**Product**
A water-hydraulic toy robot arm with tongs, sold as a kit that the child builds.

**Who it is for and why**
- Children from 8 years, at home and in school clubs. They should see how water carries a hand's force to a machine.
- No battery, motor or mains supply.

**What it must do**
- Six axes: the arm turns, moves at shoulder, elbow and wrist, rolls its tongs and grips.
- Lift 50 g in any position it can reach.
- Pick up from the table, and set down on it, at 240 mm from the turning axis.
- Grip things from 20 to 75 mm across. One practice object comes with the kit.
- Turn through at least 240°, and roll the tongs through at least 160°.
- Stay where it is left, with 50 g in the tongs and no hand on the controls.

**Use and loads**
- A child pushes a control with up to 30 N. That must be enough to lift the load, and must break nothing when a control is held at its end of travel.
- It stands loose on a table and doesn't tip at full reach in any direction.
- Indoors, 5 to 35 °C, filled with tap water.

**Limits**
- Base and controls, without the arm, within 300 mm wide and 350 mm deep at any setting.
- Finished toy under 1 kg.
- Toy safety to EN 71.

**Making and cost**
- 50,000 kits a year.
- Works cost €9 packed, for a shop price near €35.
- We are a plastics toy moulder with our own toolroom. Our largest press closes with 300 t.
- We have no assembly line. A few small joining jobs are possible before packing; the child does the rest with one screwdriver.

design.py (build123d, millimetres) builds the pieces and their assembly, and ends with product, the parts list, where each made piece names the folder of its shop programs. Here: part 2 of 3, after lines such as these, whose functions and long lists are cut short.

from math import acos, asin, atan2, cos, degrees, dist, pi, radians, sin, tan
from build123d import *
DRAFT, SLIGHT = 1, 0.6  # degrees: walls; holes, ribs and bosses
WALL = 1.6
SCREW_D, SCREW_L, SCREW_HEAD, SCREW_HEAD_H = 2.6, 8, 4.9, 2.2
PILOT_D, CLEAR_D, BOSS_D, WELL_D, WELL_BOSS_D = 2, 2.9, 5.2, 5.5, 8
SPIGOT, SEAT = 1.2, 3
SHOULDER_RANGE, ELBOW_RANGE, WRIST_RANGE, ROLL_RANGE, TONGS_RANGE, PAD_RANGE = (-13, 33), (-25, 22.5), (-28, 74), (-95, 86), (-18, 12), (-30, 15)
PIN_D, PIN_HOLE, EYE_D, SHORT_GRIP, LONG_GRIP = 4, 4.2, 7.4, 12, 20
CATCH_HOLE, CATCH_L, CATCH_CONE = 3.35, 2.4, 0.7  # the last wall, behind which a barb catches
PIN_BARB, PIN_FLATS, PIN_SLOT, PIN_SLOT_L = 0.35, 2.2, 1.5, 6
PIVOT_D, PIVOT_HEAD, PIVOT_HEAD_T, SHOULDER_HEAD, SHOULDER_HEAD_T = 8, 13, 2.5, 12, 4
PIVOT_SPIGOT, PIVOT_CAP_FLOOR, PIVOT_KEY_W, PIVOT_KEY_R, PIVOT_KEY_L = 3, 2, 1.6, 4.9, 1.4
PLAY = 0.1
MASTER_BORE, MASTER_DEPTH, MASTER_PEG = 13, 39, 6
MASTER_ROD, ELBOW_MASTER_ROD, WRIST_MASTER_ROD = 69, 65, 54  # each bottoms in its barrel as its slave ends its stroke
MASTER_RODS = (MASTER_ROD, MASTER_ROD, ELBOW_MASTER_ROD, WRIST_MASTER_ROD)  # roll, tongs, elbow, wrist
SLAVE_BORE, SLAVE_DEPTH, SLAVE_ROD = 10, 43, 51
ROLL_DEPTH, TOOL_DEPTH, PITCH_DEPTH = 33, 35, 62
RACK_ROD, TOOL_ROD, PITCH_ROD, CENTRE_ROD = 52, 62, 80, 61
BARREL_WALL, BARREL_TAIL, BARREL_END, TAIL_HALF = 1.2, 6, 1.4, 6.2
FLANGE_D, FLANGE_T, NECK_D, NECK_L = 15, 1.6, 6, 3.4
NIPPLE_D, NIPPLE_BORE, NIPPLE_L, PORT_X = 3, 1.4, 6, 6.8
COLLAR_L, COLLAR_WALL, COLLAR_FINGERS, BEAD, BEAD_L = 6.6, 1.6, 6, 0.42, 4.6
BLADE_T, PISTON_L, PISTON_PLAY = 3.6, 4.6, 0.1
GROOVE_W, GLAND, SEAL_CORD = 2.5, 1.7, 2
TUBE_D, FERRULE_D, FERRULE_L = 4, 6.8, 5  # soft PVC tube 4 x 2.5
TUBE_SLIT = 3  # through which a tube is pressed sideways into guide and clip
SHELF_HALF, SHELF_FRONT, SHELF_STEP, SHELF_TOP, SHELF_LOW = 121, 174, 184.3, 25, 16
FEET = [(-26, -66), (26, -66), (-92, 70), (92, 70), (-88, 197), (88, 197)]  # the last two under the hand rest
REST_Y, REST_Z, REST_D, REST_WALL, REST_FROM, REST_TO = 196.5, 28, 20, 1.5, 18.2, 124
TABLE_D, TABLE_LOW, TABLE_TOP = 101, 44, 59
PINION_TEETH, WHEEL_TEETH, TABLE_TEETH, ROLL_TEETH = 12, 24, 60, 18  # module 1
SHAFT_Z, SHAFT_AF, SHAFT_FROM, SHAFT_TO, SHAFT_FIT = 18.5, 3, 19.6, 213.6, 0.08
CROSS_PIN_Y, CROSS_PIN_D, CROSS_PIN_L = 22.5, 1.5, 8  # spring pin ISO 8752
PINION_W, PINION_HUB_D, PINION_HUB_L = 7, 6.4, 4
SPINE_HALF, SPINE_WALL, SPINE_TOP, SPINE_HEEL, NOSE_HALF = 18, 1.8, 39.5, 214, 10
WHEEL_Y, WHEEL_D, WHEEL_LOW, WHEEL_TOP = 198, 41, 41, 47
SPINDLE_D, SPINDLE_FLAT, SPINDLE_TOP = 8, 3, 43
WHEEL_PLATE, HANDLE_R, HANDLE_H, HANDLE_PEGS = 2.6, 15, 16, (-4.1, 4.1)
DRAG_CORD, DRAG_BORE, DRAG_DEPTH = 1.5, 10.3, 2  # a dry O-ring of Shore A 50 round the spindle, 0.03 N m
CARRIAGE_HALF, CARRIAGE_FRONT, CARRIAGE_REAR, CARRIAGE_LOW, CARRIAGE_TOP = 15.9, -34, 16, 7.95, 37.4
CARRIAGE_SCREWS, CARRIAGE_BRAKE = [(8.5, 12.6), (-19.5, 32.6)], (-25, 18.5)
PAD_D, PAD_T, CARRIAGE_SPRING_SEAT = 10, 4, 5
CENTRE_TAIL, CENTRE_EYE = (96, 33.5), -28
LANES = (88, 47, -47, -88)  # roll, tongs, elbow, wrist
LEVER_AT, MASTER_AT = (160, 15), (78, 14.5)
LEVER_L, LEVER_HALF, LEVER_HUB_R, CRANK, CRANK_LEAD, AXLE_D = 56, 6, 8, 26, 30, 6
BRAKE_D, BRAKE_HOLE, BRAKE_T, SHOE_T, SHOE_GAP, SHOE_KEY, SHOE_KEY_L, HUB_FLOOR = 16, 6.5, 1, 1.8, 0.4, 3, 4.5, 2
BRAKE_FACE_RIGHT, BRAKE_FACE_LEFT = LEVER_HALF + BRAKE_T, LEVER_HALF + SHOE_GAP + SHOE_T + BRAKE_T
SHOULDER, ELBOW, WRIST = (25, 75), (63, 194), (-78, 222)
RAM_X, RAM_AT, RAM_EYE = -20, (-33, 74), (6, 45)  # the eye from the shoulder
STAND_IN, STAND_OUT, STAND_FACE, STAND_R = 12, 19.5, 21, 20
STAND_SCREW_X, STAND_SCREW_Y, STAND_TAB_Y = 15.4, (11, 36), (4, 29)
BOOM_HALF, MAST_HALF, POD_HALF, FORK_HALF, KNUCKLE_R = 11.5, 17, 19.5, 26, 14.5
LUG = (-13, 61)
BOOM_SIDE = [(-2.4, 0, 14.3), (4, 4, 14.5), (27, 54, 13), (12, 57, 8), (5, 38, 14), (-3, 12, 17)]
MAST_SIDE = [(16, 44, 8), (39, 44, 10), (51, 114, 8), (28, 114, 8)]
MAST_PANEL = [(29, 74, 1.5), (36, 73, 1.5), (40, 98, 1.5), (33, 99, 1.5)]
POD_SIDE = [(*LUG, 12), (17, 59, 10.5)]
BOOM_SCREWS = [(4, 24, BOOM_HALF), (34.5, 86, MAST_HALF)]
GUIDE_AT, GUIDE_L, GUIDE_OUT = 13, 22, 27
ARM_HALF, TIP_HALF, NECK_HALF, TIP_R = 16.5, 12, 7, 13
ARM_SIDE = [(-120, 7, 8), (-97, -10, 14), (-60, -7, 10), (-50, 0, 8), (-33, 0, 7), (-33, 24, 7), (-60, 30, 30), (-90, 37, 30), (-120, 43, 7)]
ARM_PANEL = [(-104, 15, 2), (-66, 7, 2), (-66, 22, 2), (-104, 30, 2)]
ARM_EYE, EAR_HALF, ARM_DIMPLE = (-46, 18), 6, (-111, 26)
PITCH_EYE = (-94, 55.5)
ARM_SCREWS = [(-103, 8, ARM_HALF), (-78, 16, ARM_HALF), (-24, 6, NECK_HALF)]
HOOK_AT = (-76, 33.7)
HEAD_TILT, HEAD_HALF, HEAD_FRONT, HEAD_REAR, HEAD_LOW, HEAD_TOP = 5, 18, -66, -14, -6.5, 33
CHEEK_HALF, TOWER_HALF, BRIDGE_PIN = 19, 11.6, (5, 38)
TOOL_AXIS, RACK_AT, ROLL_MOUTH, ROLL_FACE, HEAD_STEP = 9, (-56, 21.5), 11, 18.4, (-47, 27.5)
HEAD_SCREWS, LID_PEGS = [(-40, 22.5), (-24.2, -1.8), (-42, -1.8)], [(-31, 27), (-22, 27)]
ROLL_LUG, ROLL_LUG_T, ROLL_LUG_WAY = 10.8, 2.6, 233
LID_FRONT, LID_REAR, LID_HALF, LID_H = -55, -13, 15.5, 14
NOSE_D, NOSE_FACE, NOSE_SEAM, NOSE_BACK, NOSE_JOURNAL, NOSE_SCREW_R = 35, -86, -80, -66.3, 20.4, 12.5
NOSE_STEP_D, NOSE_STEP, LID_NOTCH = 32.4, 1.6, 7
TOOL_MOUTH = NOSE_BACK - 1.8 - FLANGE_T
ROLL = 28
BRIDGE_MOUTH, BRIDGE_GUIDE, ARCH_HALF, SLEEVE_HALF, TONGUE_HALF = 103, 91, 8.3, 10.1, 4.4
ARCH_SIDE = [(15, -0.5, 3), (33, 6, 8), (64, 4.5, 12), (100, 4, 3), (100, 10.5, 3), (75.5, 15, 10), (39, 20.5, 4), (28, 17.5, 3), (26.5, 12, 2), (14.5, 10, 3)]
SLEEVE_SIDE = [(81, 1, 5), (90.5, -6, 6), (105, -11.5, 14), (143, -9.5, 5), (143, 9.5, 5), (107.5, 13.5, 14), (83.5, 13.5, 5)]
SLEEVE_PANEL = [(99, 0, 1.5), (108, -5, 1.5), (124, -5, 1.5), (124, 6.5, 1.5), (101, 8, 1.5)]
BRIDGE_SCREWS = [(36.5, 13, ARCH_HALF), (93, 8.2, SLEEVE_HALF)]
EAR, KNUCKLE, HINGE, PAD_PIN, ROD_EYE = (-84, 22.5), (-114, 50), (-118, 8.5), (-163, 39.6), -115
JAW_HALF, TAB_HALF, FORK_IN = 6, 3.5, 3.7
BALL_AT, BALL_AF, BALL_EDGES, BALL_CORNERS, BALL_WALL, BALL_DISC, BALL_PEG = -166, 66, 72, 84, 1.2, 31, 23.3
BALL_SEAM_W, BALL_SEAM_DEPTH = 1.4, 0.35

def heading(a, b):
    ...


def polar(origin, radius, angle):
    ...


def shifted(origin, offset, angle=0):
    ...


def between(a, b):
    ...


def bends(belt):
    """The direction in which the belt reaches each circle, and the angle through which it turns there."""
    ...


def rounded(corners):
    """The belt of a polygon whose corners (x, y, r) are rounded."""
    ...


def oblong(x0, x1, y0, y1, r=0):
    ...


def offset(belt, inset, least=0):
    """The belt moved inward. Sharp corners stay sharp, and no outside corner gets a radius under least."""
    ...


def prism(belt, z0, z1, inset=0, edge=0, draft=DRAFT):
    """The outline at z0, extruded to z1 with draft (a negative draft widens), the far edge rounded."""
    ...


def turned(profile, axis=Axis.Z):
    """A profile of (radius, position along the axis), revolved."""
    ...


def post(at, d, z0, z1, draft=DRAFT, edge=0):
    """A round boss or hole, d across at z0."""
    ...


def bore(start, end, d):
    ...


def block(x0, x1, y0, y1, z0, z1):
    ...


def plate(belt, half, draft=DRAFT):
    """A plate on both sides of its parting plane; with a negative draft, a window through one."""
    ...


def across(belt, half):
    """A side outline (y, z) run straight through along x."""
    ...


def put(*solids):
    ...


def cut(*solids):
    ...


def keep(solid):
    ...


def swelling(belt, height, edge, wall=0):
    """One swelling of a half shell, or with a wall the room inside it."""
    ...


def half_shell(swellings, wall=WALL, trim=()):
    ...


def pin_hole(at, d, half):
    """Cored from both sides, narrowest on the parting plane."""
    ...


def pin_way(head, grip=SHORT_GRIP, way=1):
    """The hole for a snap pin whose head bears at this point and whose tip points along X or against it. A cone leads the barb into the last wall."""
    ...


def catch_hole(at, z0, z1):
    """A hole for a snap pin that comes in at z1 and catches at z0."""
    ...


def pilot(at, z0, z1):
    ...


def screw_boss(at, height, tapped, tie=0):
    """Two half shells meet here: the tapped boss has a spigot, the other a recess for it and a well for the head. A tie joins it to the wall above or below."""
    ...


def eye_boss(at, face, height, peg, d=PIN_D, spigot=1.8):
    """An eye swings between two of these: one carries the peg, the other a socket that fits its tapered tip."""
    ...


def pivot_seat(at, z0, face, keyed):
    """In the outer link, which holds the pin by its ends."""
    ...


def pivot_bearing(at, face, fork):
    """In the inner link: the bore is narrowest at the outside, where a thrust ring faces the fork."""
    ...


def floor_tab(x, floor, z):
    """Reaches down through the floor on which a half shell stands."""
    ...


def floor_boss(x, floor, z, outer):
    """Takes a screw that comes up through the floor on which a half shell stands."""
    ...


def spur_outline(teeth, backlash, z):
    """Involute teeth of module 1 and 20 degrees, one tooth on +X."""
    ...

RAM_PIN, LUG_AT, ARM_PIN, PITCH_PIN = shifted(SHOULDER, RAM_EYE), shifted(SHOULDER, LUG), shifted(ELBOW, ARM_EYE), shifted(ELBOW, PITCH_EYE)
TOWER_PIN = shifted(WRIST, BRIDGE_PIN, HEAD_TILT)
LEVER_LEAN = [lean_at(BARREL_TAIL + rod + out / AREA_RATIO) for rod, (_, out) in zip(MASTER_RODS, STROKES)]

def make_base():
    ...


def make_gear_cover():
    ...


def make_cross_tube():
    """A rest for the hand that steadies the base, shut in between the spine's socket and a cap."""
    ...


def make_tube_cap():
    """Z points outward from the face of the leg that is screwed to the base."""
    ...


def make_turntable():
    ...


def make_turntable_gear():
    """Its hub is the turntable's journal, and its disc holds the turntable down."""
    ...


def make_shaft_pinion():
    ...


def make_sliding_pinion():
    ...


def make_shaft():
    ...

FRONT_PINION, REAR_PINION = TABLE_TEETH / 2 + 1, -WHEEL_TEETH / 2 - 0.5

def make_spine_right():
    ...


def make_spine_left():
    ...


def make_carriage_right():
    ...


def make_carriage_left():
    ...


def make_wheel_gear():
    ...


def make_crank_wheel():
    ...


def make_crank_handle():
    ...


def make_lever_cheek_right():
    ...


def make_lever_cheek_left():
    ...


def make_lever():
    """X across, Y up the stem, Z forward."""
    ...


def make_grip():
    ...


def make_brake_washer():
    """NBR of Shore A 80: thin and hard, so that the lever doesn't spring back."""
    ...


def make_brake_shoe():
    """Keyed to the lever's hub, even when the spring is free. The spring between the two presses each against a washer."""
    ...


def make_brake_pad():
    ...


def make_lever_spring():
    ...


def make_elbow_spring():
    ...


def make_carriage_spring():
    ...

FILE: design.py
# ---- Cylinders: along X, the eyes along Z
def nipple_profile(start, way):
    r = NIPPLE_D / 2
    return [(r, start), (r, start + way * (NIPPLE_L - 2.5)), (r + 0.25, start + way * (NIPPLE_L - 2.5)), (r, start + way * NIPPLE_L),
            (0, start + way * NIPPLE_L)]


def make_tube_collar():
    """Pushed over a tube's end, it squeezes the tube's wall by a quarter against the nipple's barb."""
    with BuildPart() as ring:
        put(post((0, 0), FERRULE_D, 0, FERRULE_L, edge=0.4))
        cut(turned([(0, 0), (TUBE_D / 2 + 0.6, 0), (TUBE_D / 2 + 0.23, 1.5), (TUBE_D / 2 + 0.19, FERRULE_L), (0, FERRULE_L)]))
    return ring.part


def swinging_barrel(bore_d, depth, peg_d):
    """From the eye at its closed end; the nipple stands out along Y."""
    r, mouth = bore_d / 2 + BARREL_WALL, BARREL_TAIL + depth
    eye_d = peg_d + EYE_D - PIN_D
    bead = [(r, mouth - BEAD_L), (r + BEAD, mouth - BEAD_L), (r + BEAD, mouth - BEAD_L + 0.6), (r - 0.1, mouth)]
    with BuildPart() as barrel:
        put(turned([(0, BARREL_TAIL - BARREL_END - 0.4), (r - 1, BARREL_TAIL - BARREL_END), (r, BARREL_TAIL - 0.4), *bead, (0, mouth)], Axis.X))
        put(post((0, 0), eye_d, 0, TAIL_HALF), post((0, 0), eye_d, 0, -TAIL_HALF), plate(oblong(1, BARREL_TAIL - 1, 0.5 - peg_d / 2, peg_d / 2 - 0.5), bore_d / 2 - 1))
        put(side_nipple(PORT_X, r))
        cut(barrel_core(bore_d, BARREL_TAIL, mouth), pin_hole((0, 0), peg_d + 2 * PLAY, 8), bore((PORT_X, 0, 0), (PORT_X, 20, 0), NIPPLE_BORE))
    return barrel.part


def barrel_core(bore_d, bottom, mouth):
    """A parallel bore over a polished core, as in a syringe, with a lead-in for the seal."""
    r, way = bore_d / 2, 1 if mouth > bottom else -1
    return turned([(0, bottom), (r, bottom), (r, mouth - way), (r + 0.35, mouth), (0, mouth)], Axis.X)


def fixed_barrel(depth, neck):
    """From the flange at its mouth; the nipple is on the axis. A neck, where it has one, is its rear bearing."""
    r, tail = SLAVE_BORE / 2 + BARREL_WALL, depth + BARREL_END
    profile = [(0, 0), (FLANGE_D / 2, 0), (FLANGE_D / 2, FLANGE_T - 0.1), (r, FLANGE_T), (r, tail - 0.9), (r - 0.7, tail - 0.2)]
    end = tail + (NECK_L + BARREL_END) * neck
    if neck:
        profile += [(NECK_D / 2, tail), (NECK_D / 2, tail + NECK_L), (r - 1, tail + NECK_L + 0.15), (r - 1, end - 0.2)]
    with BuildPart() as barrel:
        put(turned(profile + nipple_profile(end, 1), Axis.X))
        cut(barrel_core(SLAVE_BORE, depth, 0), bore((0, 0, 0), (end + NIPPLE_L, 0, 0), NIPPLE_BORE))
    return barrel.part


def side_nipple(x, r):
    return turned([(0, r - 0.6), (NIPPLE_D / 2, r - 0.6), *nipple_profile(r, 1)[1:]], Axis.Y).translate((x, 0, 0))


ROLL_PORT, ROLL_SEAT = ROLL_DEPTH - 0.8, ROLL_FACE - ROLL_MOUTH


def make_roll_barrel():
    """From its mouth, which stands in the head as far as the lug that is screwed to it."""
    r, tail = SLAVE_BORE / 2 + BARREL_WALL, ROLL_DEPTH + BARREL_END
    with BuildPart() as barrel:
        put(turned([(0, 0), (r - 0.3, 0), (r, 0.5), (r, tail - 0.6), (r - 0.8, tail - 0.2), (1, tail), (0, tail)], Axis.X), side_nipple(ROLL_PORT, r))
        put(across([(-ROLL_LUG, 0, 3.2), (0, 0, r + 0.8)], ROLL_LUG_T / 2).translate((ROLL_SEAT + ROLL_LUG_T / 2, 0, 0)))
        cut(barrel_core(SLAVE_BORE, ROLL_DEPTH, 0), bore((ROLL_PORT, 0, 0), (ROLL_PORT, 20, 0), NIPPLE_BORE))
        cut(bore((0, -ROLL_LUG, 0), (tail, -ROLL_LUG, 0), CLEAR_D))
    return barrel.part


def make_master_barrel():
    return swinging_barrel(MASTER_BORE, MASTER_DEPTH, MASTER_PEG)


def make_slave_barrel():
    return swinging_barrel(SLAVE_BORE, SLAVE_DEPTH, PIN_D)


def make_tool_barrel():
    return fixed_barrel(TOOL_DEPTH, True)


def make_pitch_barrel():
    return fixed_barrel(PITCH_DEPTH, False)


def collar(bore_d):
    """Its fingers snap over the bead at a barrel's mouth. It guides the rod and stops the piston; the slot lets air in behind it."""
    r = bore_d / 2 + BARREL_WALL + 0.02
    with BuildPart() as cap:
        put(post((0, 0), 2 * (r + COLLAR_WALL), -COLLAR_L, WALL, edge=0.6))
        cut(turned([(0, -COLLAR_L), (r + 0.45, -COLLAR_L), (r, -BEAD_L - 1), (r, -BEAD_L - 0.2), (r + BEAD - 0.02, -BEAD_L - 0.05), (r + BEAD - 0.07, 0),
                    (0, 0)]))
        cut(block(-BLADE_T / 2 - 0.15, BLADE_T / 2 + 0.15, -EYE_D / 2 - 0.15, EYE_D / 2 + 0.15, -1, 3))
        slit = block(r - 1, r + 1, -0.8, 0.8, -COLLAR_L, 0).fuse(prism(oblong(r + 0.6, r + 3, -0.9, 0.9), -COLLAR_L, WALL + 1, draft=-SLIGHT))
        cut(*(slit.rotate(Axis.Z, 360 * (k + 0.5) / COLLAR_FINGERS) for k in range(COLLAR_FINGERS)))
    return cap.part


def make_master_collar():
    return collar(MASTER_BORE)


def make_slave_collar():
    return collar(SLAVE_BORE)


def piston(bore_d):
    """Its wet face is at x = 0; an O-ring lies in the groove"""
    r, root, land = bore_d / 2 - PISTON_PLAY, bore_d / 2 - GLAND, (PISTON_L - GROOVE_W) / 2
    put(turned([(0, 0), (r - 0.3, 0), (r, 0.3), (r, land), (root, land), (root, land + GROOVE_W), (r, land + GROOVE_W), (r, PISTON_L), (0, PISTON_L)], Axis.X))
    cut(piston_core(bore_d))


def piston_core(bore_d):
    r = bore_d / 2 - GLAND - BARREL_END
    return turned([(0, 0), (r, 0), (r - 0.2, PISTON_L - 1.8), (0, PISTON_L - 1.8)], Axis.X)


def eyed_rod(bore_d, length, ribbed=0):
    with BuildPart() as rod:
        piston(bore_d)
        put(plate([(PISTON_L - 1, -EYE_D / 2, 0), (length, 0, EYE_D / 2), (PISTON_L - 1, EYE_D / 2, 0)], BLADE_T / 2))
        if ribbed:
            put(bore((PISTON_L - 1, 0, 0), (ribbed, 0, 0), EYE_D + 0.6) & plate(oblong(0, ribbed + 1, -1.2, 1.2), 5))
        cut(pin_hole((length, 0), PIN_HOLE, 3))
    return rod.part


def make_master_rod():
    return eyed_rod(MASTER_BORE, MASTER_ROD)


def make_elbow_master_rod():
    return eyed_rod(MASTER_BORE, ELBOW_MASTER_ROD)


def make_wrist_master_rod():
    return eyed_rod(MASTER_BORE, WRIST_MASTER_ROD)


def make_slave_rod():
    return eyed_rod(SLAVE_BORE, SLAVE_ROD)


def make_centre_rod():
    return eyed_rod(SLAVE_BORE, CENTRE_ROD)


def make_pitch_rod():
    return eyed_rod(SLAVE_BORE, PITCH_ROD)


def make_tool_rod():
    return eyed_rod(SLAVE_BORE, TOOL_ROD, TOOL_ROD - 8.2)


RACK_PITCH_LINE = TOOL_AXIS + ROLL_TEETH / 2 - RACK_AT[1]
RACK_FACE = -29  # x of the piston's wet face
RACK_GAP = (-RACK_FACE) % pi


def make_rack_rod():
    tip, root = RACK_PITCH_LINE - 1, RACK_PITCH_LINE + 1.25
    wide, narrow = pi / 4 + 0.08 + 1.2 * tan(radians(20)), pi / 4 + 0.08 - 1.25 * tan(radians(20))
    with BuildPart() as rod:
        piston(SLAVE_BORE)
        put(plate(oblong(PISTON_L - 1, RACK_ROD, tip, EYE_D / 2), BLADE_T / 2))
        with BuildSketch(Plane.XY.offset(-3)):
            with Locations(*((RACK_GAP + k * pi, 0) for k in range(3, 16))):
                Polygon((-wide, tip - 0.2), (wide, tip - 0.2), (narrow, root), (-narrow, root), align=None)
        extrude(amount=6, mode=Mode.SUBTRACT)
    return rod.part


# ---- Pins: along X from under the head
def snap_pin(grip):
    """The barb is no wider than the holes that the shank runs in, and the slot is short, so that the eye bears on solid shank.
    The last wall closes each prong by 0.44, and 0.67 at its tip; it is pinched to let go."""
    r, neck, barb = PIN_D / 2, CATCH_HOLE / 2 - 0.08, CATCH_HOLE / 2 + PIN_BARB
    shoulder, catch, head_r, head_t = grip - CATCH_L - PLAY, grip + 2 * PLAY, 3.2, 1.2
    with BuildPart() as pin:
        put(turned([(0, catch - 1), (neck, catch - 1), (neck, catch), (barb, catch), (barb, catch + 0.5), (neck - 0.2, catch + 2), (0, catch + 2)], Axis.X))
        keep(block(0, catch + 3, -PIN_D, PIN_D, -PIN_FLATS / 2, PIN_FLATS / 2))
        put(turned([(0, -head_t), (head_r - 0.7 * head_t, -head_t), (head_r, -0.45 * head_t), (head_r, 0), (r, 0), (r, shoulder), (neck, shoulder + CATCH_CONE),
                    (neck, catch), (0, catch)], Axis.X))
        cut(plate([(catch + 2 - PIN_SLOT_L, 0, PIN_SLOT / 2), (catch + 4, 0, PIN_SLOT / 2)], PIN_D, -DRAFT))
    return pin.part


def make_short_pin():
    return snap_pin(SHORT_GRIP)


def make_long_pin():
    return snap_pin(LONG_GRIP)


def pivot_pilot(seat):
    tip = 2 * seat - PIVOT_SPIGOT
    return bore((tip - SCREW_L, 0, 0), (tip + 100, 0, 0), PILOT_D)


def pivot(seat, head_d=PIVOT_HEAD, head_t=PIVOT_HEAD_T):
    """It passes through fork and link, and a cap is screwed to its tip. A key keeps it from turning, and pockets from both sides core it out"""
    r, tip = PIVOT_D / 2, 2 * seat - PIVOT_SPIGOT
    start, end = 1.5, tip - SCREW_L - 1.5
    count = round((end - start) / 6.5)
    pitch = (end - start + WALL) / count
    with BuildPart() as pin:
        put(turned([(0, -head_t), (head_d / 2 - 1.7, -head_t), (head_d / 2, 1.4 - head_t), (head_d / 2, 0), (r, 0), (r, tip - 0.8), (r - 0.6, tip), (0, tip)], Axis.X))
        put(plate(oblong(-0.5, PIVOT_KEY_L, 0, PIVOT_KEY_R), PIVOT_KEY_W / 2))
        cut(*(prism(oblong(start + k * pitch, start + (k + 1) * pitch - WALL, -1.7, 1.7, 0.6), way, way * (r + 1), draft=-DRAFT) for k in range(count) for way in (1, -1)))
        cut(pivot_pilot(seat))
    return pin.part


def shoulder_dimple():
    return bore((2 - SHOULDER_HEAD_T, 0, 0), (-100, 0, 0), 3)


def make_shoulder_pin():
    with BuildPart() as pin:
        put(pivot(STAND_FACE, SHOULDER_HEAD, SHOULDER_HEAD_T))
        cut(shoulder_dimple())
    return pin.part


def make_elbow_pin():
    return pivot(ELBOW_SEAT)


def make_pivot_pin():
    """The wrist's."""
    return pivot(CHEEK_HALF)


def make_pivot_cap():
    """Z outward from the face on which it bears."""
    with BuildPart() as cap:
        put(post((0, 0), PIVOT_HEAD, 0, PIVOT_HEAD_T, edge=1.4), post((0, 0), PIVOT_D, 0, -PIVOT_SPIGOT, SLIGHT, 0.5))
        cut(post((0, 0), WELL_D, PIVOT_CAP_FLOOR - PIVOT_SPIGOT, PIVOT_HEAD_T + 1, -DRAFT), post((0, 0), CLEAR_D, -PIVOT_SPIGOT - 1, 0, 0))
    return cap.part


# ---- Arm
def shoulder_cheek(right):
    low = TABLE_TOP - SHOULDER[1]
    arch = [(-STAND_R + 1, low + 2, 2), (15.5, low + 2, 2), (1, 1.5, STAND_R - 2), (-1, 0, STAND_R - 1)]
    foot = rounded([(-33, low, 1.5), (-15, low, 1.5), (-15, low + 10, 1.5), (-33, low + 6, 2.5)])
    with BuildPart() as cheek:
        put(prism(arch, STAND_IN, STAND_OUT, edge=1.5), post((0, 0), 27, STAND_OUT - 1, STAND_FACE, 15))
        put(prism(offset(foot, 0.02), STAND_IN, STAND_OUT - 1.5, edge=1), prism(oblong(-33, -24, low + 0.02, low + 6, 1.5), STAND_IN + 0.5, 6))
        cut(prism(arch, STAND_IN - 1, STAND_OUT - WALL, WALL), prism(oblong(-31.2, -25.8, low + 1.6, low + 4.4, 0.5), 5, STAND_OUT - 3.2))
        pivot_seat((0, 0), STAND_IN, STAND_FACE, right)
        put(*(floor_tab(y - SHOULDER[0], low, STAND_IN) for y in STAND_TAB_Y))
        for y in STAND_SCREW_Y:
            floor_boss(y - SHOULDER[0], low, STAND_SCREW_X, STAND_OUT)
        if not right:
            mirror(about=Plane.XY, mode=Mode.REPLACE)
    return cheek.part


def make_shoulder_cheek_right():
    return shoulder_cheek(True)


def make_shoulder_cheek_left():
    return shoulder_cheek(False)


BOOM_TIP = between(SHOULDER, ELBOW)
ELBOW_SEAT = FORK_HALF - 2.5
BACK_WAY = degrees(bends(BOOM_SIDE)[2][0])
GUIDE_FOOT = polar(polar(BOOM_SIDE[1], BOOM_SIDE[1][2], BACK_WAY - 90), GUIDE_AT, BACK_WAY)


def boom(tapped):
    with BuildPart() as half:
        panel = prism(rounded([(-5, 25, 2), (19, 21, 2), (24, 33, 2), (-2, 37, 2)]), BOOM_HALF - 1, BOOM_HALF + 0.8, draft=25)
        half_shell([(BOOM_SIDE, BOOM_HALF, 4), (rounded(MAST_SIDE), MAST_HALF, 6), (POD_SIDE, POD_HALF, 7), ([(*BOOM_TIP, KNUCKLE_R)], FORK_HALF, 2.5)],
                   trim=[panel])
        # The fork for the forearm, and the gap between the pods
        cut(prism([(*BOOM_TIP, KNUCKLE_R + 1.5), (BOOM_TIP[0] - 20, BOOM_TIP[1] + 2, KNUCKLE_R + 2.5)], -1, TIP_HALF + 0.3))
        cut(prism([(LUG[0] - 6, LUG[1] + 2, 15), (LUG[0] + 12, LUG[1] + 10, 8)], -1, 8))
        put(post(BOOM_TIP, PIVOT_HEAD + 3.8, ELBOW_SEAT - WALL, FORK_HALF - 1, -DRAFT))
        pivot_seat(BOOM_TIP, TIP_HALF + 0.3, ELBOW_SEAT, tapped)
        cut(post(BOOM_TIP, PIVOT_HEAD + 0.6, ELBOW_SEAT, FORK_HALF + 1, -DRAFT))
        pivot_bearing((0, 0), BOOM_HALF, STAND_IN)
        cut(prism(rounded(MAST_PANEL), MAST_HALF - 0.5, MAST_HALF + 1, draft=-15))
        put(post(LUG, 10.4, POD_HALF - 5, POD_HALF - 1, -DRAFT))
        eye_boss(LUG, TAIL_HALF + 0.3, POD_HALF - 3, peg=not tapped)
        cut(post(LUG, 7.4, POD_HALF - 3, POD_HALF + 1, -5))
        # Notches for the tube guide and the elbow's tube, screws
        cut(prism(rounded([(*shifted(GUIDE_FOOT, p, BACK_WAY), 0) for p in ((-0.2, -2), (GUIDE_L + 0.2, -2), (GUIDE_L + 0.2, 3), (-0.2, 3))]), -1, 2.2))
        cut(prism(oblong(0, 60, 65, 72), -1, 3))
        for x, y, height in BOOM_SCREWS:
            screw_boss((x, y), height, tapped)
        if not tapped:
            stud = -RAM_X - BLADE_T / 2 - 0.2
            put(post(RAM_EYE, EYE_D + 0.6, BOOM_HALF - 1, stud))
            cut(catch_hole(RAM_EYE, BOOM_HALF - WALL, stud + 1))
            mirror(about=Plane.XY, mode=Mode.REPLACE)
    return half.part


def make_boom_right():
    return boom(True)


def make_boom_left():
    return boom(False)


def make_tube_guide():
    """Z up the boom's back, Y away from it. Its T foot is shut in between the boom's halves; each window has a slit on the left."""
    with BuildPart() as guide:
        put(plate(oblong(-10.5, 10.5, 0.15, GUIDE_OUT, 3), GUIDE_L / 2, SLIGHT))
        put(plate(oblong(-2, 2, -3, 1), GUIDE_L / 2, SLIGHT), plate(oblong(-5, 5, -WALL - 2, -WALL - 0.25, 0.5), GUIDE_L / 2, SLIGHT))
        for y0, y1 in ((2, 12), (13.6, GUIDE_OUT - 1.8)):
            cut(plate(oblong(-8.7, 8.7, y0, y1, 1.2), GUIDE_L, -SLIGHT))
            cut(plate(oblong(-12, -7, (y0 + y1 - TUBE_SLIT) / 2, (y0 + y1 + TUBE_SLIT) / 2), GUIDE_L, -SLIGHT))
    return guide.part


CLIP_PITCH = TUBE_D + 1.4


def make_tube_clip():
    """A comb whose three mouths are pressed over the tubes."""
    half = TUBE_SLIT / 2
    mouth = [(-half, 0, 0), (half, 0, 0), (half, 2.4, 0), (half + 0.7, 3.6, 0), (-half - 0.7, 3.6, 0), (-half, 2.4, 0)]
    with BuildPart() as clip:
        put(prism([(-CLIP_PITCH, 0, TUBE_D / 2 + 1.4), (CLIP_PITCH, 0, TUBE_D / 2 + 1.4)], -1.5, 1.5))
        cut(*(post((k * CLIP_PITCH, 0), TUBE_D + 0.2, -2, 2, 0) for k in (-1, 0, 1)))
        cut(*(prism(mouth, -2, 2, draft=0).translate((k * CLIP_PITCH, 0, 0)) for k in (-1, 0, 1)))
    return clip.part


ARM_TIP = between(ELBOW, WRIST)


def forearm(tapped):
    with BuildPart() as half:
        trim = [prism(rounded(ARM_PANEL), ARM_HALF - 1, ARM_HALF + 0.8, draft=25),
                prism([(*PITCH_EYE, 4.4), (PITCH_EYE[0] - 3, 37, 4.4), (PITCH_EYE[0] + 1, 36, 4.4)], 0, EAR_HALF),
                prism(oblong(HOOK_AT[0] - 2, HOOK_AT[0] + 2, HOOK_AT[1] - 3, HOOK_AT[1] + TUBE_D + 2.8, 1), 0, 11)]
        half_shell([(rounded(ARM_SIDE), ARM_HALF, 5), ([(*ARM_TIP, TIP_R), (-102, 7, 12), (-112, 30, 10.5)], TIP_HALF, 2.5),
                    ([(-44, 13.5, 10), (-2, 0.5, 11.5)], NECK_HALF, 2.5), ([(0, 0, KNUCKLE_R)], TIP_HALF, 0.8)], trim=trim)
        cut(prism([(-100, 21.7, 0.7), (-70, 15.3, 0.7)], ARM_HALF + 2, ARM_HALF + 0.2))
        cut(prism(oblong(HOOK_AT[0] - 3, HOOK_AT[0] + 3, HOOK_AT[1] + 0.4, HOOK_AT[1] + TUBE_D + 1.2), 12, 4))
        cut(post(ARM_DIMPLE, 3.5, ARM_HALF - 0.6, ARM_HALF + 1, -15))
        pivot_bearing((0, 0), TIP_HALF, TIP_HALF + 0.3)
        pivot_bearing(ARM_TIP, TIP_HALF, TIP_HALF + 0.4)
        # The ear's slot, the opening for the elbow cylinder and the screws
        cut(prism([(*shifted(PITCH_EYE, (-6, 2)), 13), (*shifted(PITCH_EYE, (8, -1)), 12)], -1, BLADE_T / 2 + 0.3))
        cut(post(PITCH_EYE, PIN_HOLE, EAR_HALF + 1, 0, -SLIGHT) if tapped else catch_hole(PITCH_EYE, EAR_HALF, 0))
        cut(prism(oblong(-70, -36.5, -12, 10, 2), -1, 8.5))
        eye_boss(ARM_EYE, BLADE_T / 2 + 0.3, ARM_HALF, peg=not tapped)
        for x, y, height in ARM_SCREWS:
            screw_boss((x, y), height, tapped)
        if not tapped:
            mirror(about=Plane.XY, mode=Mode.REPLACE)
    return half.part


def make_forearm_right():
    return forearm(True)


def make_forearm_left():
    return forearm(False)


def bridge(tapped):
    """Holds the pitch barrel and reaches forward over its rod to the head. The rod pushes straight at the bridge's pin, so its thrust doesn't bend it."""
    r = SLAVE_BORE / 2 + BARREL_WALL
    with BuildPart() as half:
        tongue = prism([(0, 0, 5), (18, 5.4, 4.4)], 0, TONGUE_HALF)
        band = prism(oblong(127, 141, -11, 12, 5.5), 0, SLEEVE_HALF + 0.7, edge=4.5)
        panel = prism(rounded(SLEEVE_PANEL), SLEEVE_HALF - 1, SLEEVE_HALF + 0.6, draft=25)
        half_shell([(rounded(ARCH_SIDE), ARCH_HALF, 2.2), (rounded(SLEEVE_SIDE), SLEEVE_HALF, 4)], trim=[tongue, band, panel])
        cut(prism(oblong(132, 136, -4, 5, 1), SLEEVE_HALF + 0.2, SLEEVE_HALF + 2, draft=-15))
        # The underside is open for the forearm's ear and its pin. Two ribs guide the rod, a third holds the barrel's flange
        cut(post((0, 0), PIN_HOLE, 6, -1, -SLIGHT), prism(oblong(22, BRIDGE_GUIDE + 1, -20, 8.2), -1, EAR_HALF + 0.5))
        cut(prism(oblong(75, BRIDGE_GUIDE - 1.5, -20, 3.7, 2), -1, EAR_HALF + 2.4))
        put(prism(oblong(BRIDGE_GUIDE, BRIDGE_GUIDE + 2.4, -20, 8), 0, SLEEVE_HALF - 1, draft=-SLIGHT) & swelling(rounded(SLEEVE_SIDE), SLEEVE_HALF, 4))
        for x in (BRIDGE_MOUTH - 1.6, BRIDGE_MOUTH + FLANGE_T + 0.2):
            put(prism(oblong(x, x + 1.4, -20, 20), 0, SLEEVE_HALF, draft=-SLIGHT) & swelling(rounded(SLEEVE_SIDE), SLEEVE_HALF, 4, 0.8))
        cut(block(BRIDGE_GUIDE - 1, BRIDGE_MOUTH, -EYE_D / 2 - PLAY, EYE_D / 2 + PLAY, -1, BLADE_T / 2 + 0.15))
        cut(bore((BRIDGE_MOUTH + 1, 0, 0), (150, 0, 0), 2 * r + 0.2), bore((BRIDGE_MOUTH - 0.2, 0, 0), (BRIDGE_MOUTH + FLANGE_T + 0.2, 0, 0), FLANGE_D + 0.3))
        for x, y, height in BRIDGE_SCREWS:
            screw_boss((x, y), height, tapped)
        if not tapped:
            mirror(about=Plane.XY, mode=Mode.REPLACE)
    return half.part


def make_bridge_right():
    return bridge(True)


def make_bridge_left():
    return bridge(False)


ROLL_SCREW = polar(RACK_AT, ROLL_LUG, ROLL_LUG_WAY)


def head(tapped):
    """The housing, the fork on the forearm's tip and the tower for the bridge."""
    (x, y), neck = RACK_AT, TOOL_MOUTH + TOOL_DEPTH + BARREL_END
    box = oblong(HEAD_STEP[0], HEAD_REAR - 5, HEAD_LOW, HEAD_TOP, 3)
    front = rounded([(HEAD_FRONT, HEAD_LOW, 3), (HEAD_STEP[0] + 8, HEAD_LOW, 3), (HEAD_STEP[0] + 8, HEAD_STEP[1], 3), (HEAD_FRONT, HEAD_STEP[1], 7)])
    fork = [(0, 0, 11), (10.5, 27, 3), (-11, 28, 3), (-11, 0, 4)]
    with BuildPart() as half:
        trim = [prism(oblong(HEAD_FRONT + 0.6, HEAD_REAR - 3, HEAD_LOW + 2.5, 6.5, 2), HEAD_HALF - 4, HEAD_HALF + 1.4, draft=6)]
        crown = [(BRIDGE_PIN[0], BRIDGE_PIN[1] + 0.5, 8)] if tapped else [(12.5, 39, 4.5), (4, 43, 10)]
        tower = [(-8, 27, 4), (6.5, 28, 4), *crown, (-8, 41, 4)]
        half_shell([(box, HEAD_HALF, 2), (front, HEAD_HALF - 0.6, 1.6), ([(x, y, 8.6)], ROLL_MOUTH + 1.6 if tapped else ROLL_FACE, 1),
                    (oblong(-26, -8, HEAD_LOW + 2, HEAD_TOP - 1, 3), HEAD_HALF - 3, 1), (fork, CHEEK_HALF, 1.2), (tower, TOWER_HALF, 1.5)], trim=trim)
        cut(prism([(-1.2, -1.2, TIP_R + 1), (25, -6, 9), (25, 19, 8), (-5, 19, 8)], -1, TIP_HALF + 0.4))
        cut(prism(oblong(-5, 20, 20, 55, 2), -1, TONGUE_HALF + 0.3))
        put(turned([(PIVOT_HEAD / 2 + 0.3, CHEEK_HALF - 0.5), (9, CHEEK_HALF - 0.5), (8.2, CHEEK_HALF + 0.8), (PIVOT_HEAD / 2 + 0.4, CHEEK_HALF + 0.8)]))
        pivot_seat((0, 0), TIP_HALF + 0.4, CHEEK_HALF, tapped)
        eye_boss(BRIDGE_PIN, TONGUE_HALF + 0.3, TOWER_HALF, peg=not tapped)
        # Bearings of the nose, pegs for the lid and screws
        cut(bore((HEAD_FRONT - 2, TOOL_AXIS, 0), (HEAD_FRONT + 3, TOOL_AXIS, 0), NOSE_JOURNAL + 0.3))
        put(prism(oblong(neck + 0.3, neck + NECK_L - 0.3, HEAD_LOW + 1, 18), 0, HEAD_HALF - 1, draft=-SLIGHT))
        cut(bore((neck - 1, TOOL_AXIS, 0), (neck + 4, TOOL_AXIS, 0), NECK_D + 0.3))
        cut(prism(oblong(LID_PEGS[0][0] - 4.4, LID_PEGS[1][0] + 4.4, 30, 40), -1, 1.2))
        for at in LID_PEGS:
            put(post(at, 4.2, 1.2, HEAD_HALF - 1, -SLIGHT))
            if tapped:
                put(post(at, 2.8, 1.2, -1, SLIGHT))
        put(prism(oblong(HEAD_SCREWS[1][0], HEAD_REAR - 6.1, HEAD_LOW + 1.2, HEAD_LOW + 3.5), 0, HEAD_HALF - 1.2, draft=-SLIGHT))
        for at in HEAD_SCREWS:
            screw_boss(at, HEAD_HALF, tapped, tie=-(at[1] < 0))
        if tapped:
            cut(post(BRIDGE_PIN, 3.2, TONGUE_HALF, TOWER_HALF + 1, 0))
            # The rack runs in a channel, whose end stops its piston, and out through a window
            put(prism(oblong(x - 3.6, x + 3.6, y - 1.6, y + 5.5, 0.5), 0.2 - ROLL_MOUTH, HEAD_HALF - 1.2, draft=-SLIGHT))
            put(prism(oblong(x - 3.8, x + 3.8, y + 4.6, y + 7.1), 0, ROLL_MOUTH + 0.4, draft=-SLIGHT))
            cut(prism(oblong(x - 2, x + 2, y - 4.8, y + 3.9), HEAD_HALF + 3, -ROLL_MOUTH - 1, draft=-SLIGHT))
        else:
            # The roll barrel's socket and the boss for its screw
            put(post(RACK_AT, FLANGE_D, ROLL_MOUTH + 0.4, ROLL_FACE - 1, -DRAFT))
            put(prism([(*ROLL_SCREW, BOSS_D / 2), (x, y, 5)], ROLL_MOUTH + 0.4, ROLL_FACE, draft=-SLIGHT))
            cut(post(RACK_AT, SLAVE_BORE + 2 * BARREL_WALL + 0.2, ROLL_MOUTH, ROLL_FACE + 1, -SLIGHT), pilot(ROLL_SCREW, ROLL_FACE, ROLL_MOUTH))
            cut(prism([(1, 48.4, 1.5), (7, 48.4, 1.5)], TOWER_HALF - 3, TOWER_HALF + 1, draft=-DRAFT))
            mirror(about=Plane.XY, mode=Mode.REPLACE)
    return half.part


def make_head_right():
    return head(True)


def make_head_left():
    return head(False)


def make_head_lid():
    """X across, Y along the head, Z up from the housing's top."""
    def body(wall):
        side = rounded([(LID_FRONT - 1, -2, 0), (LID_REAR + 1, -2, 0), (LID_REAR + 1, LID_H, 0), (LID_FRONT + 23, LID_H, 0), (LID_FRONT - 1, 6, 0)])
        end = rounded([(-18, -2, 0), (18, -2, 0), (18, 3, 0), (9.5, LID_H + 1, 0), (-9.5, LID_H + 1, 0), (-18, 3, 0)])
        with BuildPart() as shape:
            put(prism(oblong(-LID_HALF, LID_HALF, LID_FRONT, LID_REAR, 3), -bool(wall), LID_H + 2, wall, draft=3))
            keep(across(offset(side, wall), 22))
            keep(across(offset(end, wall), 70).rotate(Axis.Z, 90))
        return shape.part

    (y0, height), (y1, _) = LID_PEGS
    with BuildPart() as lid:
        put(body(0))
        cut(body(WALL))
        cut(*(prism(oblong(-5, 5, y, y + 4.5, 0.8), 0, LID_H + 1, draft=-DRAFT) for y in (LID_FRONT + 5, LID_FRONT + 13)))
        cut(prism(oblong(-LID_NOTCH, LID_NOTCH, LID_FRONT - 3, LID_FRONT + 3, 1), -1, LID_H + 1, draft=-DRAFT))
        # A tongue that the housing's pegs pass through
        put(prism(oblong(-0.85, 0.85, y0 - 4, y1 + 4), height - HEAD_TOP - 3.6, LID_H - 1, draft=-SLIGHT))
        cut(*(bore((-3, y, height - HEAD_TOP), (3, y, height - HEAD_TOP), 3) for y in (y0, y1)))
    return lid.part


# ---- Nose and tongs. Round pieces: Z forward from the wrist, X in the plane of the tongs.
NOSE_SCREWS = [(0, NOSE_SCREW_R), (0, -NOSE_SCREW_R)]


def make_nose():
    """The cup that turns on the head, with its journal and the roll pinion."""
    back, seam, gear = -NOSE_BACK, -NOSE_SEAM, -RACK_AT[0]
    with BuildPart() as nose:
        put(post((0, 0), NOSE_D, seam, back, edge=1), post((0, 0), NOSE_JOURNAL, back + 1, gear + PINION_W / 2, SLIGHT))
        extrude(spur_outline(ROLL_TEETH, 0.15, gear - PINION_W / 2).rotate(Axis.Z, 90 + ROLL), PINION_W, dir=(0, 0, 1))
        cut(post((0, 0), NOSE_D - 3.6, seam, back + 1.8), post((0, 0), SLAVE_BORE + 2 * BARREL_WALL + 0.15, gear - PINION_W / 2, back + 2, -SLIGHT))
        for x, y in NOSE_SCREWS:
            put(prism([(x, y, BOSS_D / 2), (x, y * 1.14, BOSS_D / 2 - 0.2)], seam, back + 1, draft=-SLIGHT))
            cut(pilot((x, y), seam, back + 2))
    return nose.part


def make_nose_cap():
    """Carries the links of the tongs, guides the tool rod and holds its barrel in."""
    seam, face, (ear_z, ear_x) = -NOSE_SEAM, -NOSE_FACE, (-EAR[0], EAR[1])
    with BuildPart() as cap:
        put(post((0, 0), NOSE_D, seam, face - NOSE_STEP, edge=0.6), post((0, 0), NOSE_STEP_D, seam + 1, face, edge=0.5), post((0, 0), 13, face - 1, face + 2.5, 5))
        for side in (1, -1):
            ear = across([(side * 11, seam, 0), (side * (ear_x + 4.3), seam, 0), (side * ear_x, ear_z, 4), (side * 14, seam + 3, 3)][::side], 5).rotate(Axis.Z, -90)
            put(ear & prism(oblong(-30, 30, -TAB_HALF, TAB_HALF), seam, face + 4, draft=SLIGHT))
        cut(post((0, 0), NOSE_D - 3.6, seam, face - NOSE_STEP - 1.8, edge=0.5), post((0, 0), NOSE_STEP_D - 3.6, seam, face - 1.8, edge=0.5))
        put(post((0, 0), 12, -TOOL_MOUTH + PLAY, face - 1, -SLIGHT))
        cut(post((0, 0), EYE_D + 0.9, face + 3, -TOOL_MOUTH - 1, -SLIGHT))
        for x, y in NOSE_SCREWS:
            put(post((x, y), WELL_BOSS_D, seam, face - 1, -SLIGHT))
            cut(post((x, y), CLEAR_D, seam, face, 0), post((x, y), WELL_D, seam + 1.8, face + 1, -DRAFT))
        cut(*(bore((side * ear_x, -6, ear_z), (side * ear_x, 6, ear_z), PIN_HOLE) for side in (1, -1)))
    return cap.part


HUB_PINS = [(0, 0), (HINGE[1], ROD_EYE - HINGE[0]), (-HINGE[1], ROD_EYE - HINGE[0])]

def hub_channel():
    """The room between the hub's flanges, less the two ears that grip the rod, with the slot for the rod."""
    gap = BLADE_T / 2 + 0.15
    ears = [prism(oblong(x, x + 2.4, -3.9, 3.9, 0.5), -6.5, 3.5, draft=SLIGHT) for x in (gap, -gap - 2.4)]
    slot = prism(oblong(0.04 - gap, gap - 0.04, -EYE_D / 2 - 0.1, EYE_D / 2 + 0.1), -8.5, -5.5, draft=-SLIGHT)
    return prism(oblong(-FORK_IN, FORK_IN, -16, 16), -5.8, 60, draft=-SLIGHT).cut(*ears).fuse(slot)


def make_claw_hub():
    """Z forward from the rod's eye, Y in the plane of the tongs."""
    ahead, apart = ROD_EYE - HINGE[0], HINGE[1]
    with BuildPart() as hub:
        put(Plane.YZ * plate([(-5, -6, 2), (5, -6, 2), (apart, ahead, 4.2), (-apart, ahead, 4.2)], JAW_HALF))
        cut(hub_channel(), *(pin_way((-JAW_HALF, y, z)) for y, z in HUB_PINS))
    return hub.part


LINK_L, LINK_FORK = dist(EAR, KNUCKLE), 12.4


def make_link():
    """Y from the nose's ear to the finger's knuckle, Z toward the rod."""
    with BuildPart() as link:
        put(across([(0, 0, 4.4), (LINK_L, 0, 4.4)], 8))
        keep(plate(oblong(-JAW_HALF, JAW_HALF, -10, LINK_L + 10), 6, 0.5))
        cut(*(plate(oblong(-FORK_IN, FORK_IN, y0, y1), 6, -0.5) for y0, y1 in ((-10, LINK_FORK), (LINK_L - LINK_FORK, LINK_L + 10))))
        # Three pockets between two slanting ribs
        truss = [[(-FORK_IN, -5.2), (FORK_IN - 0.9, 0), (-FORK_IN, 5.2)], [(FORK_IN, -0.9), (0.8 - FORK_IN, -6.6), (FORK_IN, -6.6)],
                 [(FORK_IN, 0.9), (FORK_IN, 6.6), (0.8 - FORK_IN, 6.6)]]
        cut(*(prism(rounded([(x, LINK_L / 2 + y, 0.5) for x, y in pocket]), -2.6, 6, draft=-DRAFT) for pocket in truss))
        cut(block(-FORK_IN, FORK_IN, 0, LINK_L, 1, 6))
        cut(*(pin_way((-JAW_HALF, y, 0)) for y in (0, LINK_L)))
    return link.part


JAW_BACK = ((-156, 48.6), (-123, 54))
JAW_WAY = heading(*JAW_BACK)
PAD_FACE = BALL_AF / 2 - 0.1
PAD_WEB = PAD_FACE + 2.4


def jaw_pockets():
    """Two rows of pockets in the finger's back, open toward +Y."""
    floors = [polar(JAW_BACK[0], 3.8 + 5 * k, JAW_WAY) for k in range(6)]
    return [Plane((x, y - 1.8, z), x_dir=(1, 0, 0), z_dir=(0, 1, 0)) * prism(oblong(-1.8, 1.8, -1.7, 1.7, 0.4), 0, 4, draft=-2) for x, y in floors
            for z in (-2.7, 2.7)]


def make_finger():
    """In the plane of the tongs: X back along the tool axis, Y outward. The pad rocks on a keel under its pin, whose two flanks are its stops."""
    keel_r, (toe, heel) = PAD_PIN[1] - PAD_WEB - 0.05, PAD_RANGE
    keel = polar(PAD_PIN, keel_r / cos(radians(heel - toe) / 2), (toe + heel) / 2 - 90)
    thin = [(*polar(keel, -12, toe), 1.2), (*keel, keel_r), (*polar(keel, 13.5, heel), 4), (-127, 39, 3), (-122.6, 30, 8), (-122.2, 4.4, 3.9), (-114, 4.4, 3.9),
            (-110.5, 30, 20), (-109, 55.6, 4.6), (*JAW_BACK[0], 30)]
    thick = [(-149.4, 39.1, 1), (-126.6, 39.4, 3), (-122.2, 30, 8), (-122, 15, 1), (-117, 15, 1), (-116.5, 38, 6), (-121, 46, 4),
             (-121, 53.4, 1), (-156, 48.1, 1), (-155, 43, 2)]
    windows = [[(-148, 40.4, 0.6), (-141, 41.2, 0.6), (-141, 46.4, 0.6), (-148, 45.2, 0.6)],
               [(-139, 41.3, 0.6), (-132, 41.7, 0.6), (-132, 47.8, 0.6), (-139, 46.7, 0.6)],
               [(-130, 41.8, 0.6), (-123, 41.8, 0.6), (-124, 49, 0.6), (-130, 48.1, 0.6)],
               [(-122.4, 35.2, 0.6), (-118.2, 35.2, 0.6), (-119, 40.2, 0.6), (-124.6, 40.2, 0.6)],
               [(-149.6, 41, 0.6), (-149.6, 45, 0.6), (-154.2, 44.2, 0.6)]]
    slots = [(-120.6, 2.4, (17, 23, 29)), (-115.2, 2.4, (26, 32, 38)), (-115.4, 2, (20,)), (-116.2, 2, (13.6,)), (-120.2, 2.6, (47.2,)), (-120.4, 3.6, (41.4,)),
             (-159.4, 2.6, (39,))]
    with BuildPart() as finger:
        put(plate(rounded(thin), TAB_HALF), plate(rounded(thick), JAW_HALF))
        cut(*(plate(rounded(window), 8, -DRAFT) for window in windows))
        cut(*(plate(oblong(x, x + w, y, y + 4.6, 0.6), 8, -DRAFT) for x, w, rows in slots for y in rows))
        cut(*jaw_pockets())
        cut(*(pin_hole(at, PIN_HOLE, 8) for at in (KNUCKLE, HINGE, PAD_PIN)))
    return finger.part


def make_pad():
    """Y along the finger from its pin, Z outward."""
    face, web = PAD_FACE - PAD_PIN[1], PAD_WEB - PAD_PIN[1]
    with BuildPart() as pad:
        put(across([(-10, face + 1.2, 1.2), (10, face + 1.2, 1.2), (10, face + 2.6, 1.2), (0, 0, 4.2), (-10, face + 2.6, 1.2)], 8))
        keep(prism(oblong(-JAW_HALF, JAW_HALF, -20, 20), web - 3, 30, draft=SLIGHT))
        cut(prism(oblong(-FORK_IN, FORK_IN, -20, 20), web, 30, draft=-SLIGHT), pin_way((-JAW_HALF, 0, 0)))
    return pad.part


def make_ball_half():
    """Half a cube with bevelled edges and corners, a disc on each square face, and seams from disc to disc."""
    flat = BALL_AF / 2 - 0.6

    def body(wall):
        half, edge = flat - wall, BALL_EDGES / 2 - wall
        plan = [(*shifted((0, 0), (half, way * (edge * 2 ** 0.5 - half)), 90 * k), 0) for k in range(4) for way in (-1, 1)]
        solid = prism(rounded(plan), -bool(wall), half, draft=SLIGHT)
        for k in range(4):
            for normal, reach in ((Vector(1, 0, 1), edge), (Vector(1, 1, 1), BALL_CORNERS / 2 - wall)):
                normal = normal.normalized().rotate(Axis.Z, 90 * k)
                solid = solid.split(Plane(normal * reach, z_dir=normal), Keep.BOTTOM)
        return solid

    with BuildPart() as ball:
        put(body(0))
        seam = prism(oblong(-BALL_AF, BALL_AF, -BALL_SEAM_W / 2, BALL_SEAM_W / 2), BALL_DISC / 2 - 1, BALL_AF / 2, draft=-SLIGHT) - body(BALL_SEAM_DEPTH)
        cut(seam, seam.rotate(Axis.Z, 90))
        put(post((0, 0), BALL_DISC, flat - 1, BALL_AF / 2, 20))
        rims = prism(oblong(-BALL_AF / 2, BALL_AF / 2, -BALL_AF / 2, BALL_AF / 2), 0, flat, draft=SLIGHT)
        put(bore((-40, 0, 0), (40, 0, 0), BALL_DISC) & rims, bore((0, -40, 0), (0, 40, 0), BALL_DISC) & rims)
        cut(body(BALL_WALL))
        # Two pegs and two sockets locate the halves for ultrasonic welding
        for x in (BALL_PEG, -BALL_PEG):
            put(*(post((x, y), 4.6, 0, flat - 4, -SLIGHT) & body(BALL_WALL / 2) for y in (BALL_PEG, -BALL_PEG)))
            put(post((x, BALL_PEG), 2.6, 0, -4, SLIGHT))
            cut(post((x, -BALL_PEG), 2.7, 0, 18, SLIGHT))
    return ball.part


# ---- Bought parts
def make_screw():
    with BuildPart() as screw:
        put(turned([(0, -SCREW_L), (0.25, -SCREW_L), (SCREW_D / 2, 2.1 - SCREW_L), (SCREW_D / 2, 0), (SCREW_HEAD / 2, 0), (SCREW_HEAD / 2, 1.25),
                    (1.65, SCREW_HEAD_H), (0, SCREW_HEAD_H)]))
        cut(block(-1.3, 1.3, -0.3, 0.3, 1, 3), block(-0.3, 0.3, -1.3, 1.3, 1, 3))
    return screw.part


def make_seal(bore_d):
    with BuildPart() as seal:
        Torus(bore_d / 2 - GLAND - 0.05 + SEAL_CORD / 2, SEAL_CORD / 2)
    return seal.part


def make_drag_ring():
    with BuildPart() as ring:
        Torus((SPINDLE_D + DRAG_CORD) / 2, DRAG_CORD / 2)
    return ring.part


def make_cross_pin():
    with BuildPart() as pin:
        Cylinder(CROSS_PIN_D / 2, CROSS_PIN_L)
        chamfer(pin.edges().filter_by(GeomType.CIRCLE), 0.35, 0.15)
        Cylinder(CROSS_PIN_D / 2 - 0.3, CROSS_PIN_L, mode=Mode.SUBTRACT)
        cut(block(-0.09, 0.09, -CROSS_PIN_D, 0, -CROSS_PIN_L, CROSS_PIN_L))
    return pin.part


def make_foot():
    with BuildPart() as foot:
        put(turned([(0, -3), (4.2, -3), (5, 0), (0, 0)]))
    return foot.part


# ---- Places
def side(at, angle=0, x=0):
    """The side plane through (y, z), turned about x."""
    return Pos(x, *at) * Rot(angle, 0, 0) * Plane.YZ.location


def frame(origin, x_dir, z_dir):
    return Plane(origin, x_dir=x_dir, z_dir=z_dir).location


ALONG_X, FLIP, ROLL_OVER = frame((0, 0, 0), (0, 0, -1), (1, 0, 0)), Rot(0, 180, 0), Rot(180, 0, 0)


def cylinder(tail, eye, x, depth, rod_l, nipple=1):
    """The places of a swinging cylinder's barrel, collar, rod and seal."""
    barrel = side(tail, heading(tail, eye), x)
    rod = barrel * Pos(dist(tail, eye) - rod_l, 0, 0)
    return {"barrel": barrel * Rot(90 - 90 * nipple, 0, 0), "collar": barrel * Pos(BARREL_TAIL + depth, 0, 0) * ALONG_X, "rod": rod, "seal": rod * SEAL_AT}


def pin_in(place, at, z, way=-1):
    """A pin whose head bears at z and whose tip points along Z or against it."""
    return place * frame((at[0], at[1], z), (0, 0, way), (0, way, 0))


def screw_in(place, at, z=-SEAT):
    return place * Pos(at[0], at[1], z) * ROLL_OVER


SEAL_AT = Pos(PISTON_L / 2, 0, 0) * ALONG_X
CRANK_PINS = [polar(LEVER_AT, CRANK, 90 - lean + CRANK_LEAD) for lean in LEVER_LEAN]
CENTRE_PIN = (WHEEL_Y + CENTRE_EYE, CENTRE_TAIL[1])
BRIDGE_WAY, PITCH_REACH = heading(TOWER_PIN, PITCH_PIN), dist(TOWER_PIN, PITCH_PIN)


if __name__ == "__main__":
    here = Location()
    at_spine, at_carriage = side((0, 0)), side((WHEEL_Y, 0))
    at_boom, at_forearm, at_head, at_bridge = side(SHOULDER), side(ELBOW), side(WRIST, HEAD_TILT), side(TOWER_PIN, BRIDGE_WAY)
    at_lanes = [side((0, 0), 0, x) for x in LANES]
    at_levers = [Pos(x, *LEVER_AT) * Rot(90 - lean, 0, 0) for x, lean in zip(LANES, LEVER_LEAN)]
    masters = [cylinder(MASTER_AT, pin, x, MASTER_DEPTH, rod) for pin, x, rod in zip(CRANK_PINS, LANES, MASTER_RODS)]
    centre = cylinder(CENTRE_TAIL, CENTRE_PIN, 0, SLAVE_DEPTH, CENTRE_ROD)  # the shoulder's master has no lever, so it has a slave's small bore
    slaves = [cylinder(RAM_AT, RAM_PIN, RAM_X, SLAVE_DEPTH, SLAVE_ROD, -1), cylinder(LUG_AT, ARM_PIN, 0, SLAVE_DEPTH, SLAVE_ROD, -1)]
    at_pitch_barrel = at_bridge * Pos(BRIDGE_MOUTH, 0, 0)
    at_pitch_rod = at_bridge * Pos(PITCH_REACH + PITCH_ROD, 0, 0) * FLIP
    at_roll_barrel = at_head * frame((*RACK_AT, -ROLL_MOUTH), (0, 0, -1), (1, 0, 0)) * Rot(270 - ROLL_LUG_WAY, 0, 0)
    at_rack = at_head * frame((*RACK_AT, RACK_FACE), (0, 0, 1), (-1, 0, 0))
    at_tongs = at_head * Pos(0, TOOL_AXIS, 0) * Rot(90 + ROLL, 0, 0)
    at_nose = at_tongs * frame((0, 0, 0), (0, 1, 0), (-1, 0, 0))
    at_tool_barrel, at_tool_rod = at_tongs * Pos(TOOL_MOUTH, 0, 0), at_tongs * Pos(ROD_EYE + TOOL_ROD, 0, 0) * FLIP
    at_jaws = [at_tongs, at_tongs * ROLL_OVER]
    end_for_end = [Location(), Rot(0, 0, 180)]  # so that all pins of the tongs go in from one side
    at_links = [jaw * Pos(*EAR, 0) * Rot(0, 0, heading(EAR, KNUCKLE) - 90) * frame((0, LINK_L / 2, 0), (0, 0, 1), (-1, 0, 0)) * turn * Pos(0, -LINK_L / 2, 0)
                for jaw, turn in zip(at_jaws, end_for_end)]
    at_pads = [jaw * frame((*PAD_PIN, 0), (0, 0, 1), (0, 1, 0)) * turn for jaw, turn in zip(at_jaws, end_for_end)]
    at_ball = at_tongs * Pos(BALL_AT, 0, 0)
    at_guide = at_boom * Pos(*polar(GUIDE_FOOT, GUIDE_L / 2, BACK_WAY), 0) * Rot(0, 0, BACK_WAY) * frame((0, 0, 0), (0, 0, 1), (1, 0, 0))
    at_clip = Pos(0, 107, 138) * Rot(-55, 0, 0)
    at_caps = [frame((way * SHELF_HALF, REST_Y, REST_Z), (0, way, 0), (way, 0, 0)) for way in (1, -1)]
    at_front_pinion, at_rear_pinion = (frame((0, y, SHAFT_Z), (0, 0, 1), (0, 1, 0)) for y in (FRONT_PINION, WHEEL_Y + REAR_PINION))
    pivots = [(at_boom, STAND_FACE), (at_forearm, ELBOW_SEAT), (at_head, CHEEK_HALF)]
    at_pivots = [place * frame((0, 0, seat), (0, 0, -1), (0, -1, 0)) for place, seat in pivots]
    at_lever_springs = [place * Pos(-LEVER_HALF - SHOE_GAP, 0, 0) * ALONG_X for place in at_levers]
    at_carriage_brakes = [at_carriage * Pos(*CARRIAGE_BRAKE, 0) * turn for turn in (here, FLIP)]

    # The root of each nipple, Z along it: the five masters, and their slaves in the same order
    def side_root(place, x, bore_d):
        return place * frame((x, bore_d / 2 + BARREL_WALL, 0), (1, 0, 0), (0, 1, 0))

    master_ports = [side_root(places["barrel"], PORT_X, MASTER_BORE) for places in masters] + [side_root(centre["barrel"], PORT_X, SLAVE_BORE)]
    slave_ports = [side_root(at_roll_barrel, ROLL_PORT, SLAVE_BORE), at_tool_barrel * Pos(TOOL_DEPTH + 2 * BARREL_END + NECK_L, 0, 0) * ALONG_X,
                   side_root(slaves[1]["barrel"], PORT_X, SLAVE_BORE), at_pitch_barrel * Pos(PITCH_DEPTH + BARREL_END, 0, 0) * ALONG_X,
                   side_root(slaves[0]["barrel"], PORT_X, SLAVE_BORE)]

    screw, foot, master_seal, slave_seal = make_screw(), make_foot(), make_seal(MASTER_BORE), make_seal(SLAVE_BORE)
    cross_tube, cap, lever, grip, tube_collar = make_cross_tube(), make_tube_cap(), make_lever(), make_grip(), make_tube_collar()
    washer, shoe, lever_spring, brake_pad = make_brake_washer(), make_brake_shoe(), make_lever_spring(), make_brake_pad()
    cheek_right, cheek_left = make_lever_cheek_right(), make_lever_cheek_left()
    master_barrel, master_collar, master_rod = make_master_barrel(), make_master_collar(), make_master_rod()
    slave_barrel, slave_collar, slave_rod = make_slave_barrel(), make_slave_collar(), make_slave_rod()
    short_pin, pivot_cap = make_short_pin(), make_pivot_cap()
    link, finger, pad, ball_half = make_link(), make_finger(), make_pad(), make_ball_half()

    assembly = Compound(children=[
        here * make_base(),  # Base-1
        here * make_gear_cover(),  # Gear cover-1
        *[Pos(x, y, 3) * foot for x, y in FEET],  # Foot
        *[place * Pos(0, 0, REST_TO - SHELF_HALF) * FLIP * cross_tube for place in at_caps],  # Cross tube
        *[place * cap for place in at_caps],  # Tube cap
        at_spine * make_spine_right(),  # Spine right-1
        at_spine * make_spine_left(),  # Spine left-1
        at_carriage * make_carriage_right(),  # Carriage right-1
        at_carriage * make_carriage_left(),  # Carriage left-1
        Pos(0, WHEEL_Y, 0) * make_wheel_gear(),  # Wheel gear-1
        Pos(0, WHEEL_Y, CARRIAGE_TOP - DRAG_DEPTH + DRAG_CORD / 2) * make_drag_ring(),  # Drag ring-1
        Pos(0, WHEEL_Y, 0) * make_crank_wheel(),  # Crank wheel-1
        Pos(0, WHEEL_Y + HANDLE_R, WHEEL_TOP) * make_crank_handle(),  # Crank handle-1
        frame((0, SHAFT_FROM, SHAFT_Z), (0, 0, 1), (0, 1, 0)) * make_shaft(),  # Shaft-1
        Pos(0, CROSS_PIN_Y, SHAFT_Z) * make_cross_pin(),  # Cross pin-1
        at_front_pinion * make_shaft_pinion(),  # Shaft pinion-1
        at_rear_pinion * make_sliding_pinion(),  # Sliding pinion-1
        here * make_turntable_gear(),  # Turntable gear-1
        here * make_turntable(),  # Turntable-1
        *[place * cheek_right for place in at_lanes],  # Lever cheek right
        *[place * cheek_left for place in at_lanes],  # Lever cheek left
        *[place * lever for place in at_levers],  # Lever
        *[place * Pos(0, LEVER_L, 0) * Rot(-90, 0, 0) * grip for place in at_levers],  # Grip
        *[place * Pos(*LEVER_AT, z) * washer for place in at_lanes for z in (LEVER_HALF, -BRAKE_FACE_LEFT)],  # Brake washer
        *[place * frame((BRAKE_T - BRAKE_FACE_LEFT, 0, 0), (0, 0, 1), (1, 0, 0)) * shoe for place in at_levers],  # Brake shoe
        *[at_lever_springs[k] * lever_spring for k in (0, 1, 3)],  # Lever spring
        at_lever_springs[2] * make_elbow_spring(),  # Elbow spring-1
        at_carriage_brakes[0] * Pos(0, 0, CARRIAGE_SPRING_SEAT) * make_carriage_spring(),  # Carriage spring-1
        *[place * Pos(0, 0, SPINE_HALF - SPINE_WALL - PAD_T) * brake_pad for place in at_carriage_brakes],  # Brake pad
        *[places["barrel"] * master_barrel for places in masters],  # Master barrel
        *[places["collar"] * master_collar for places in masters],  # Master collar
        *[places["rod"] * master_rod for places in masters[:2]],  # Master rod
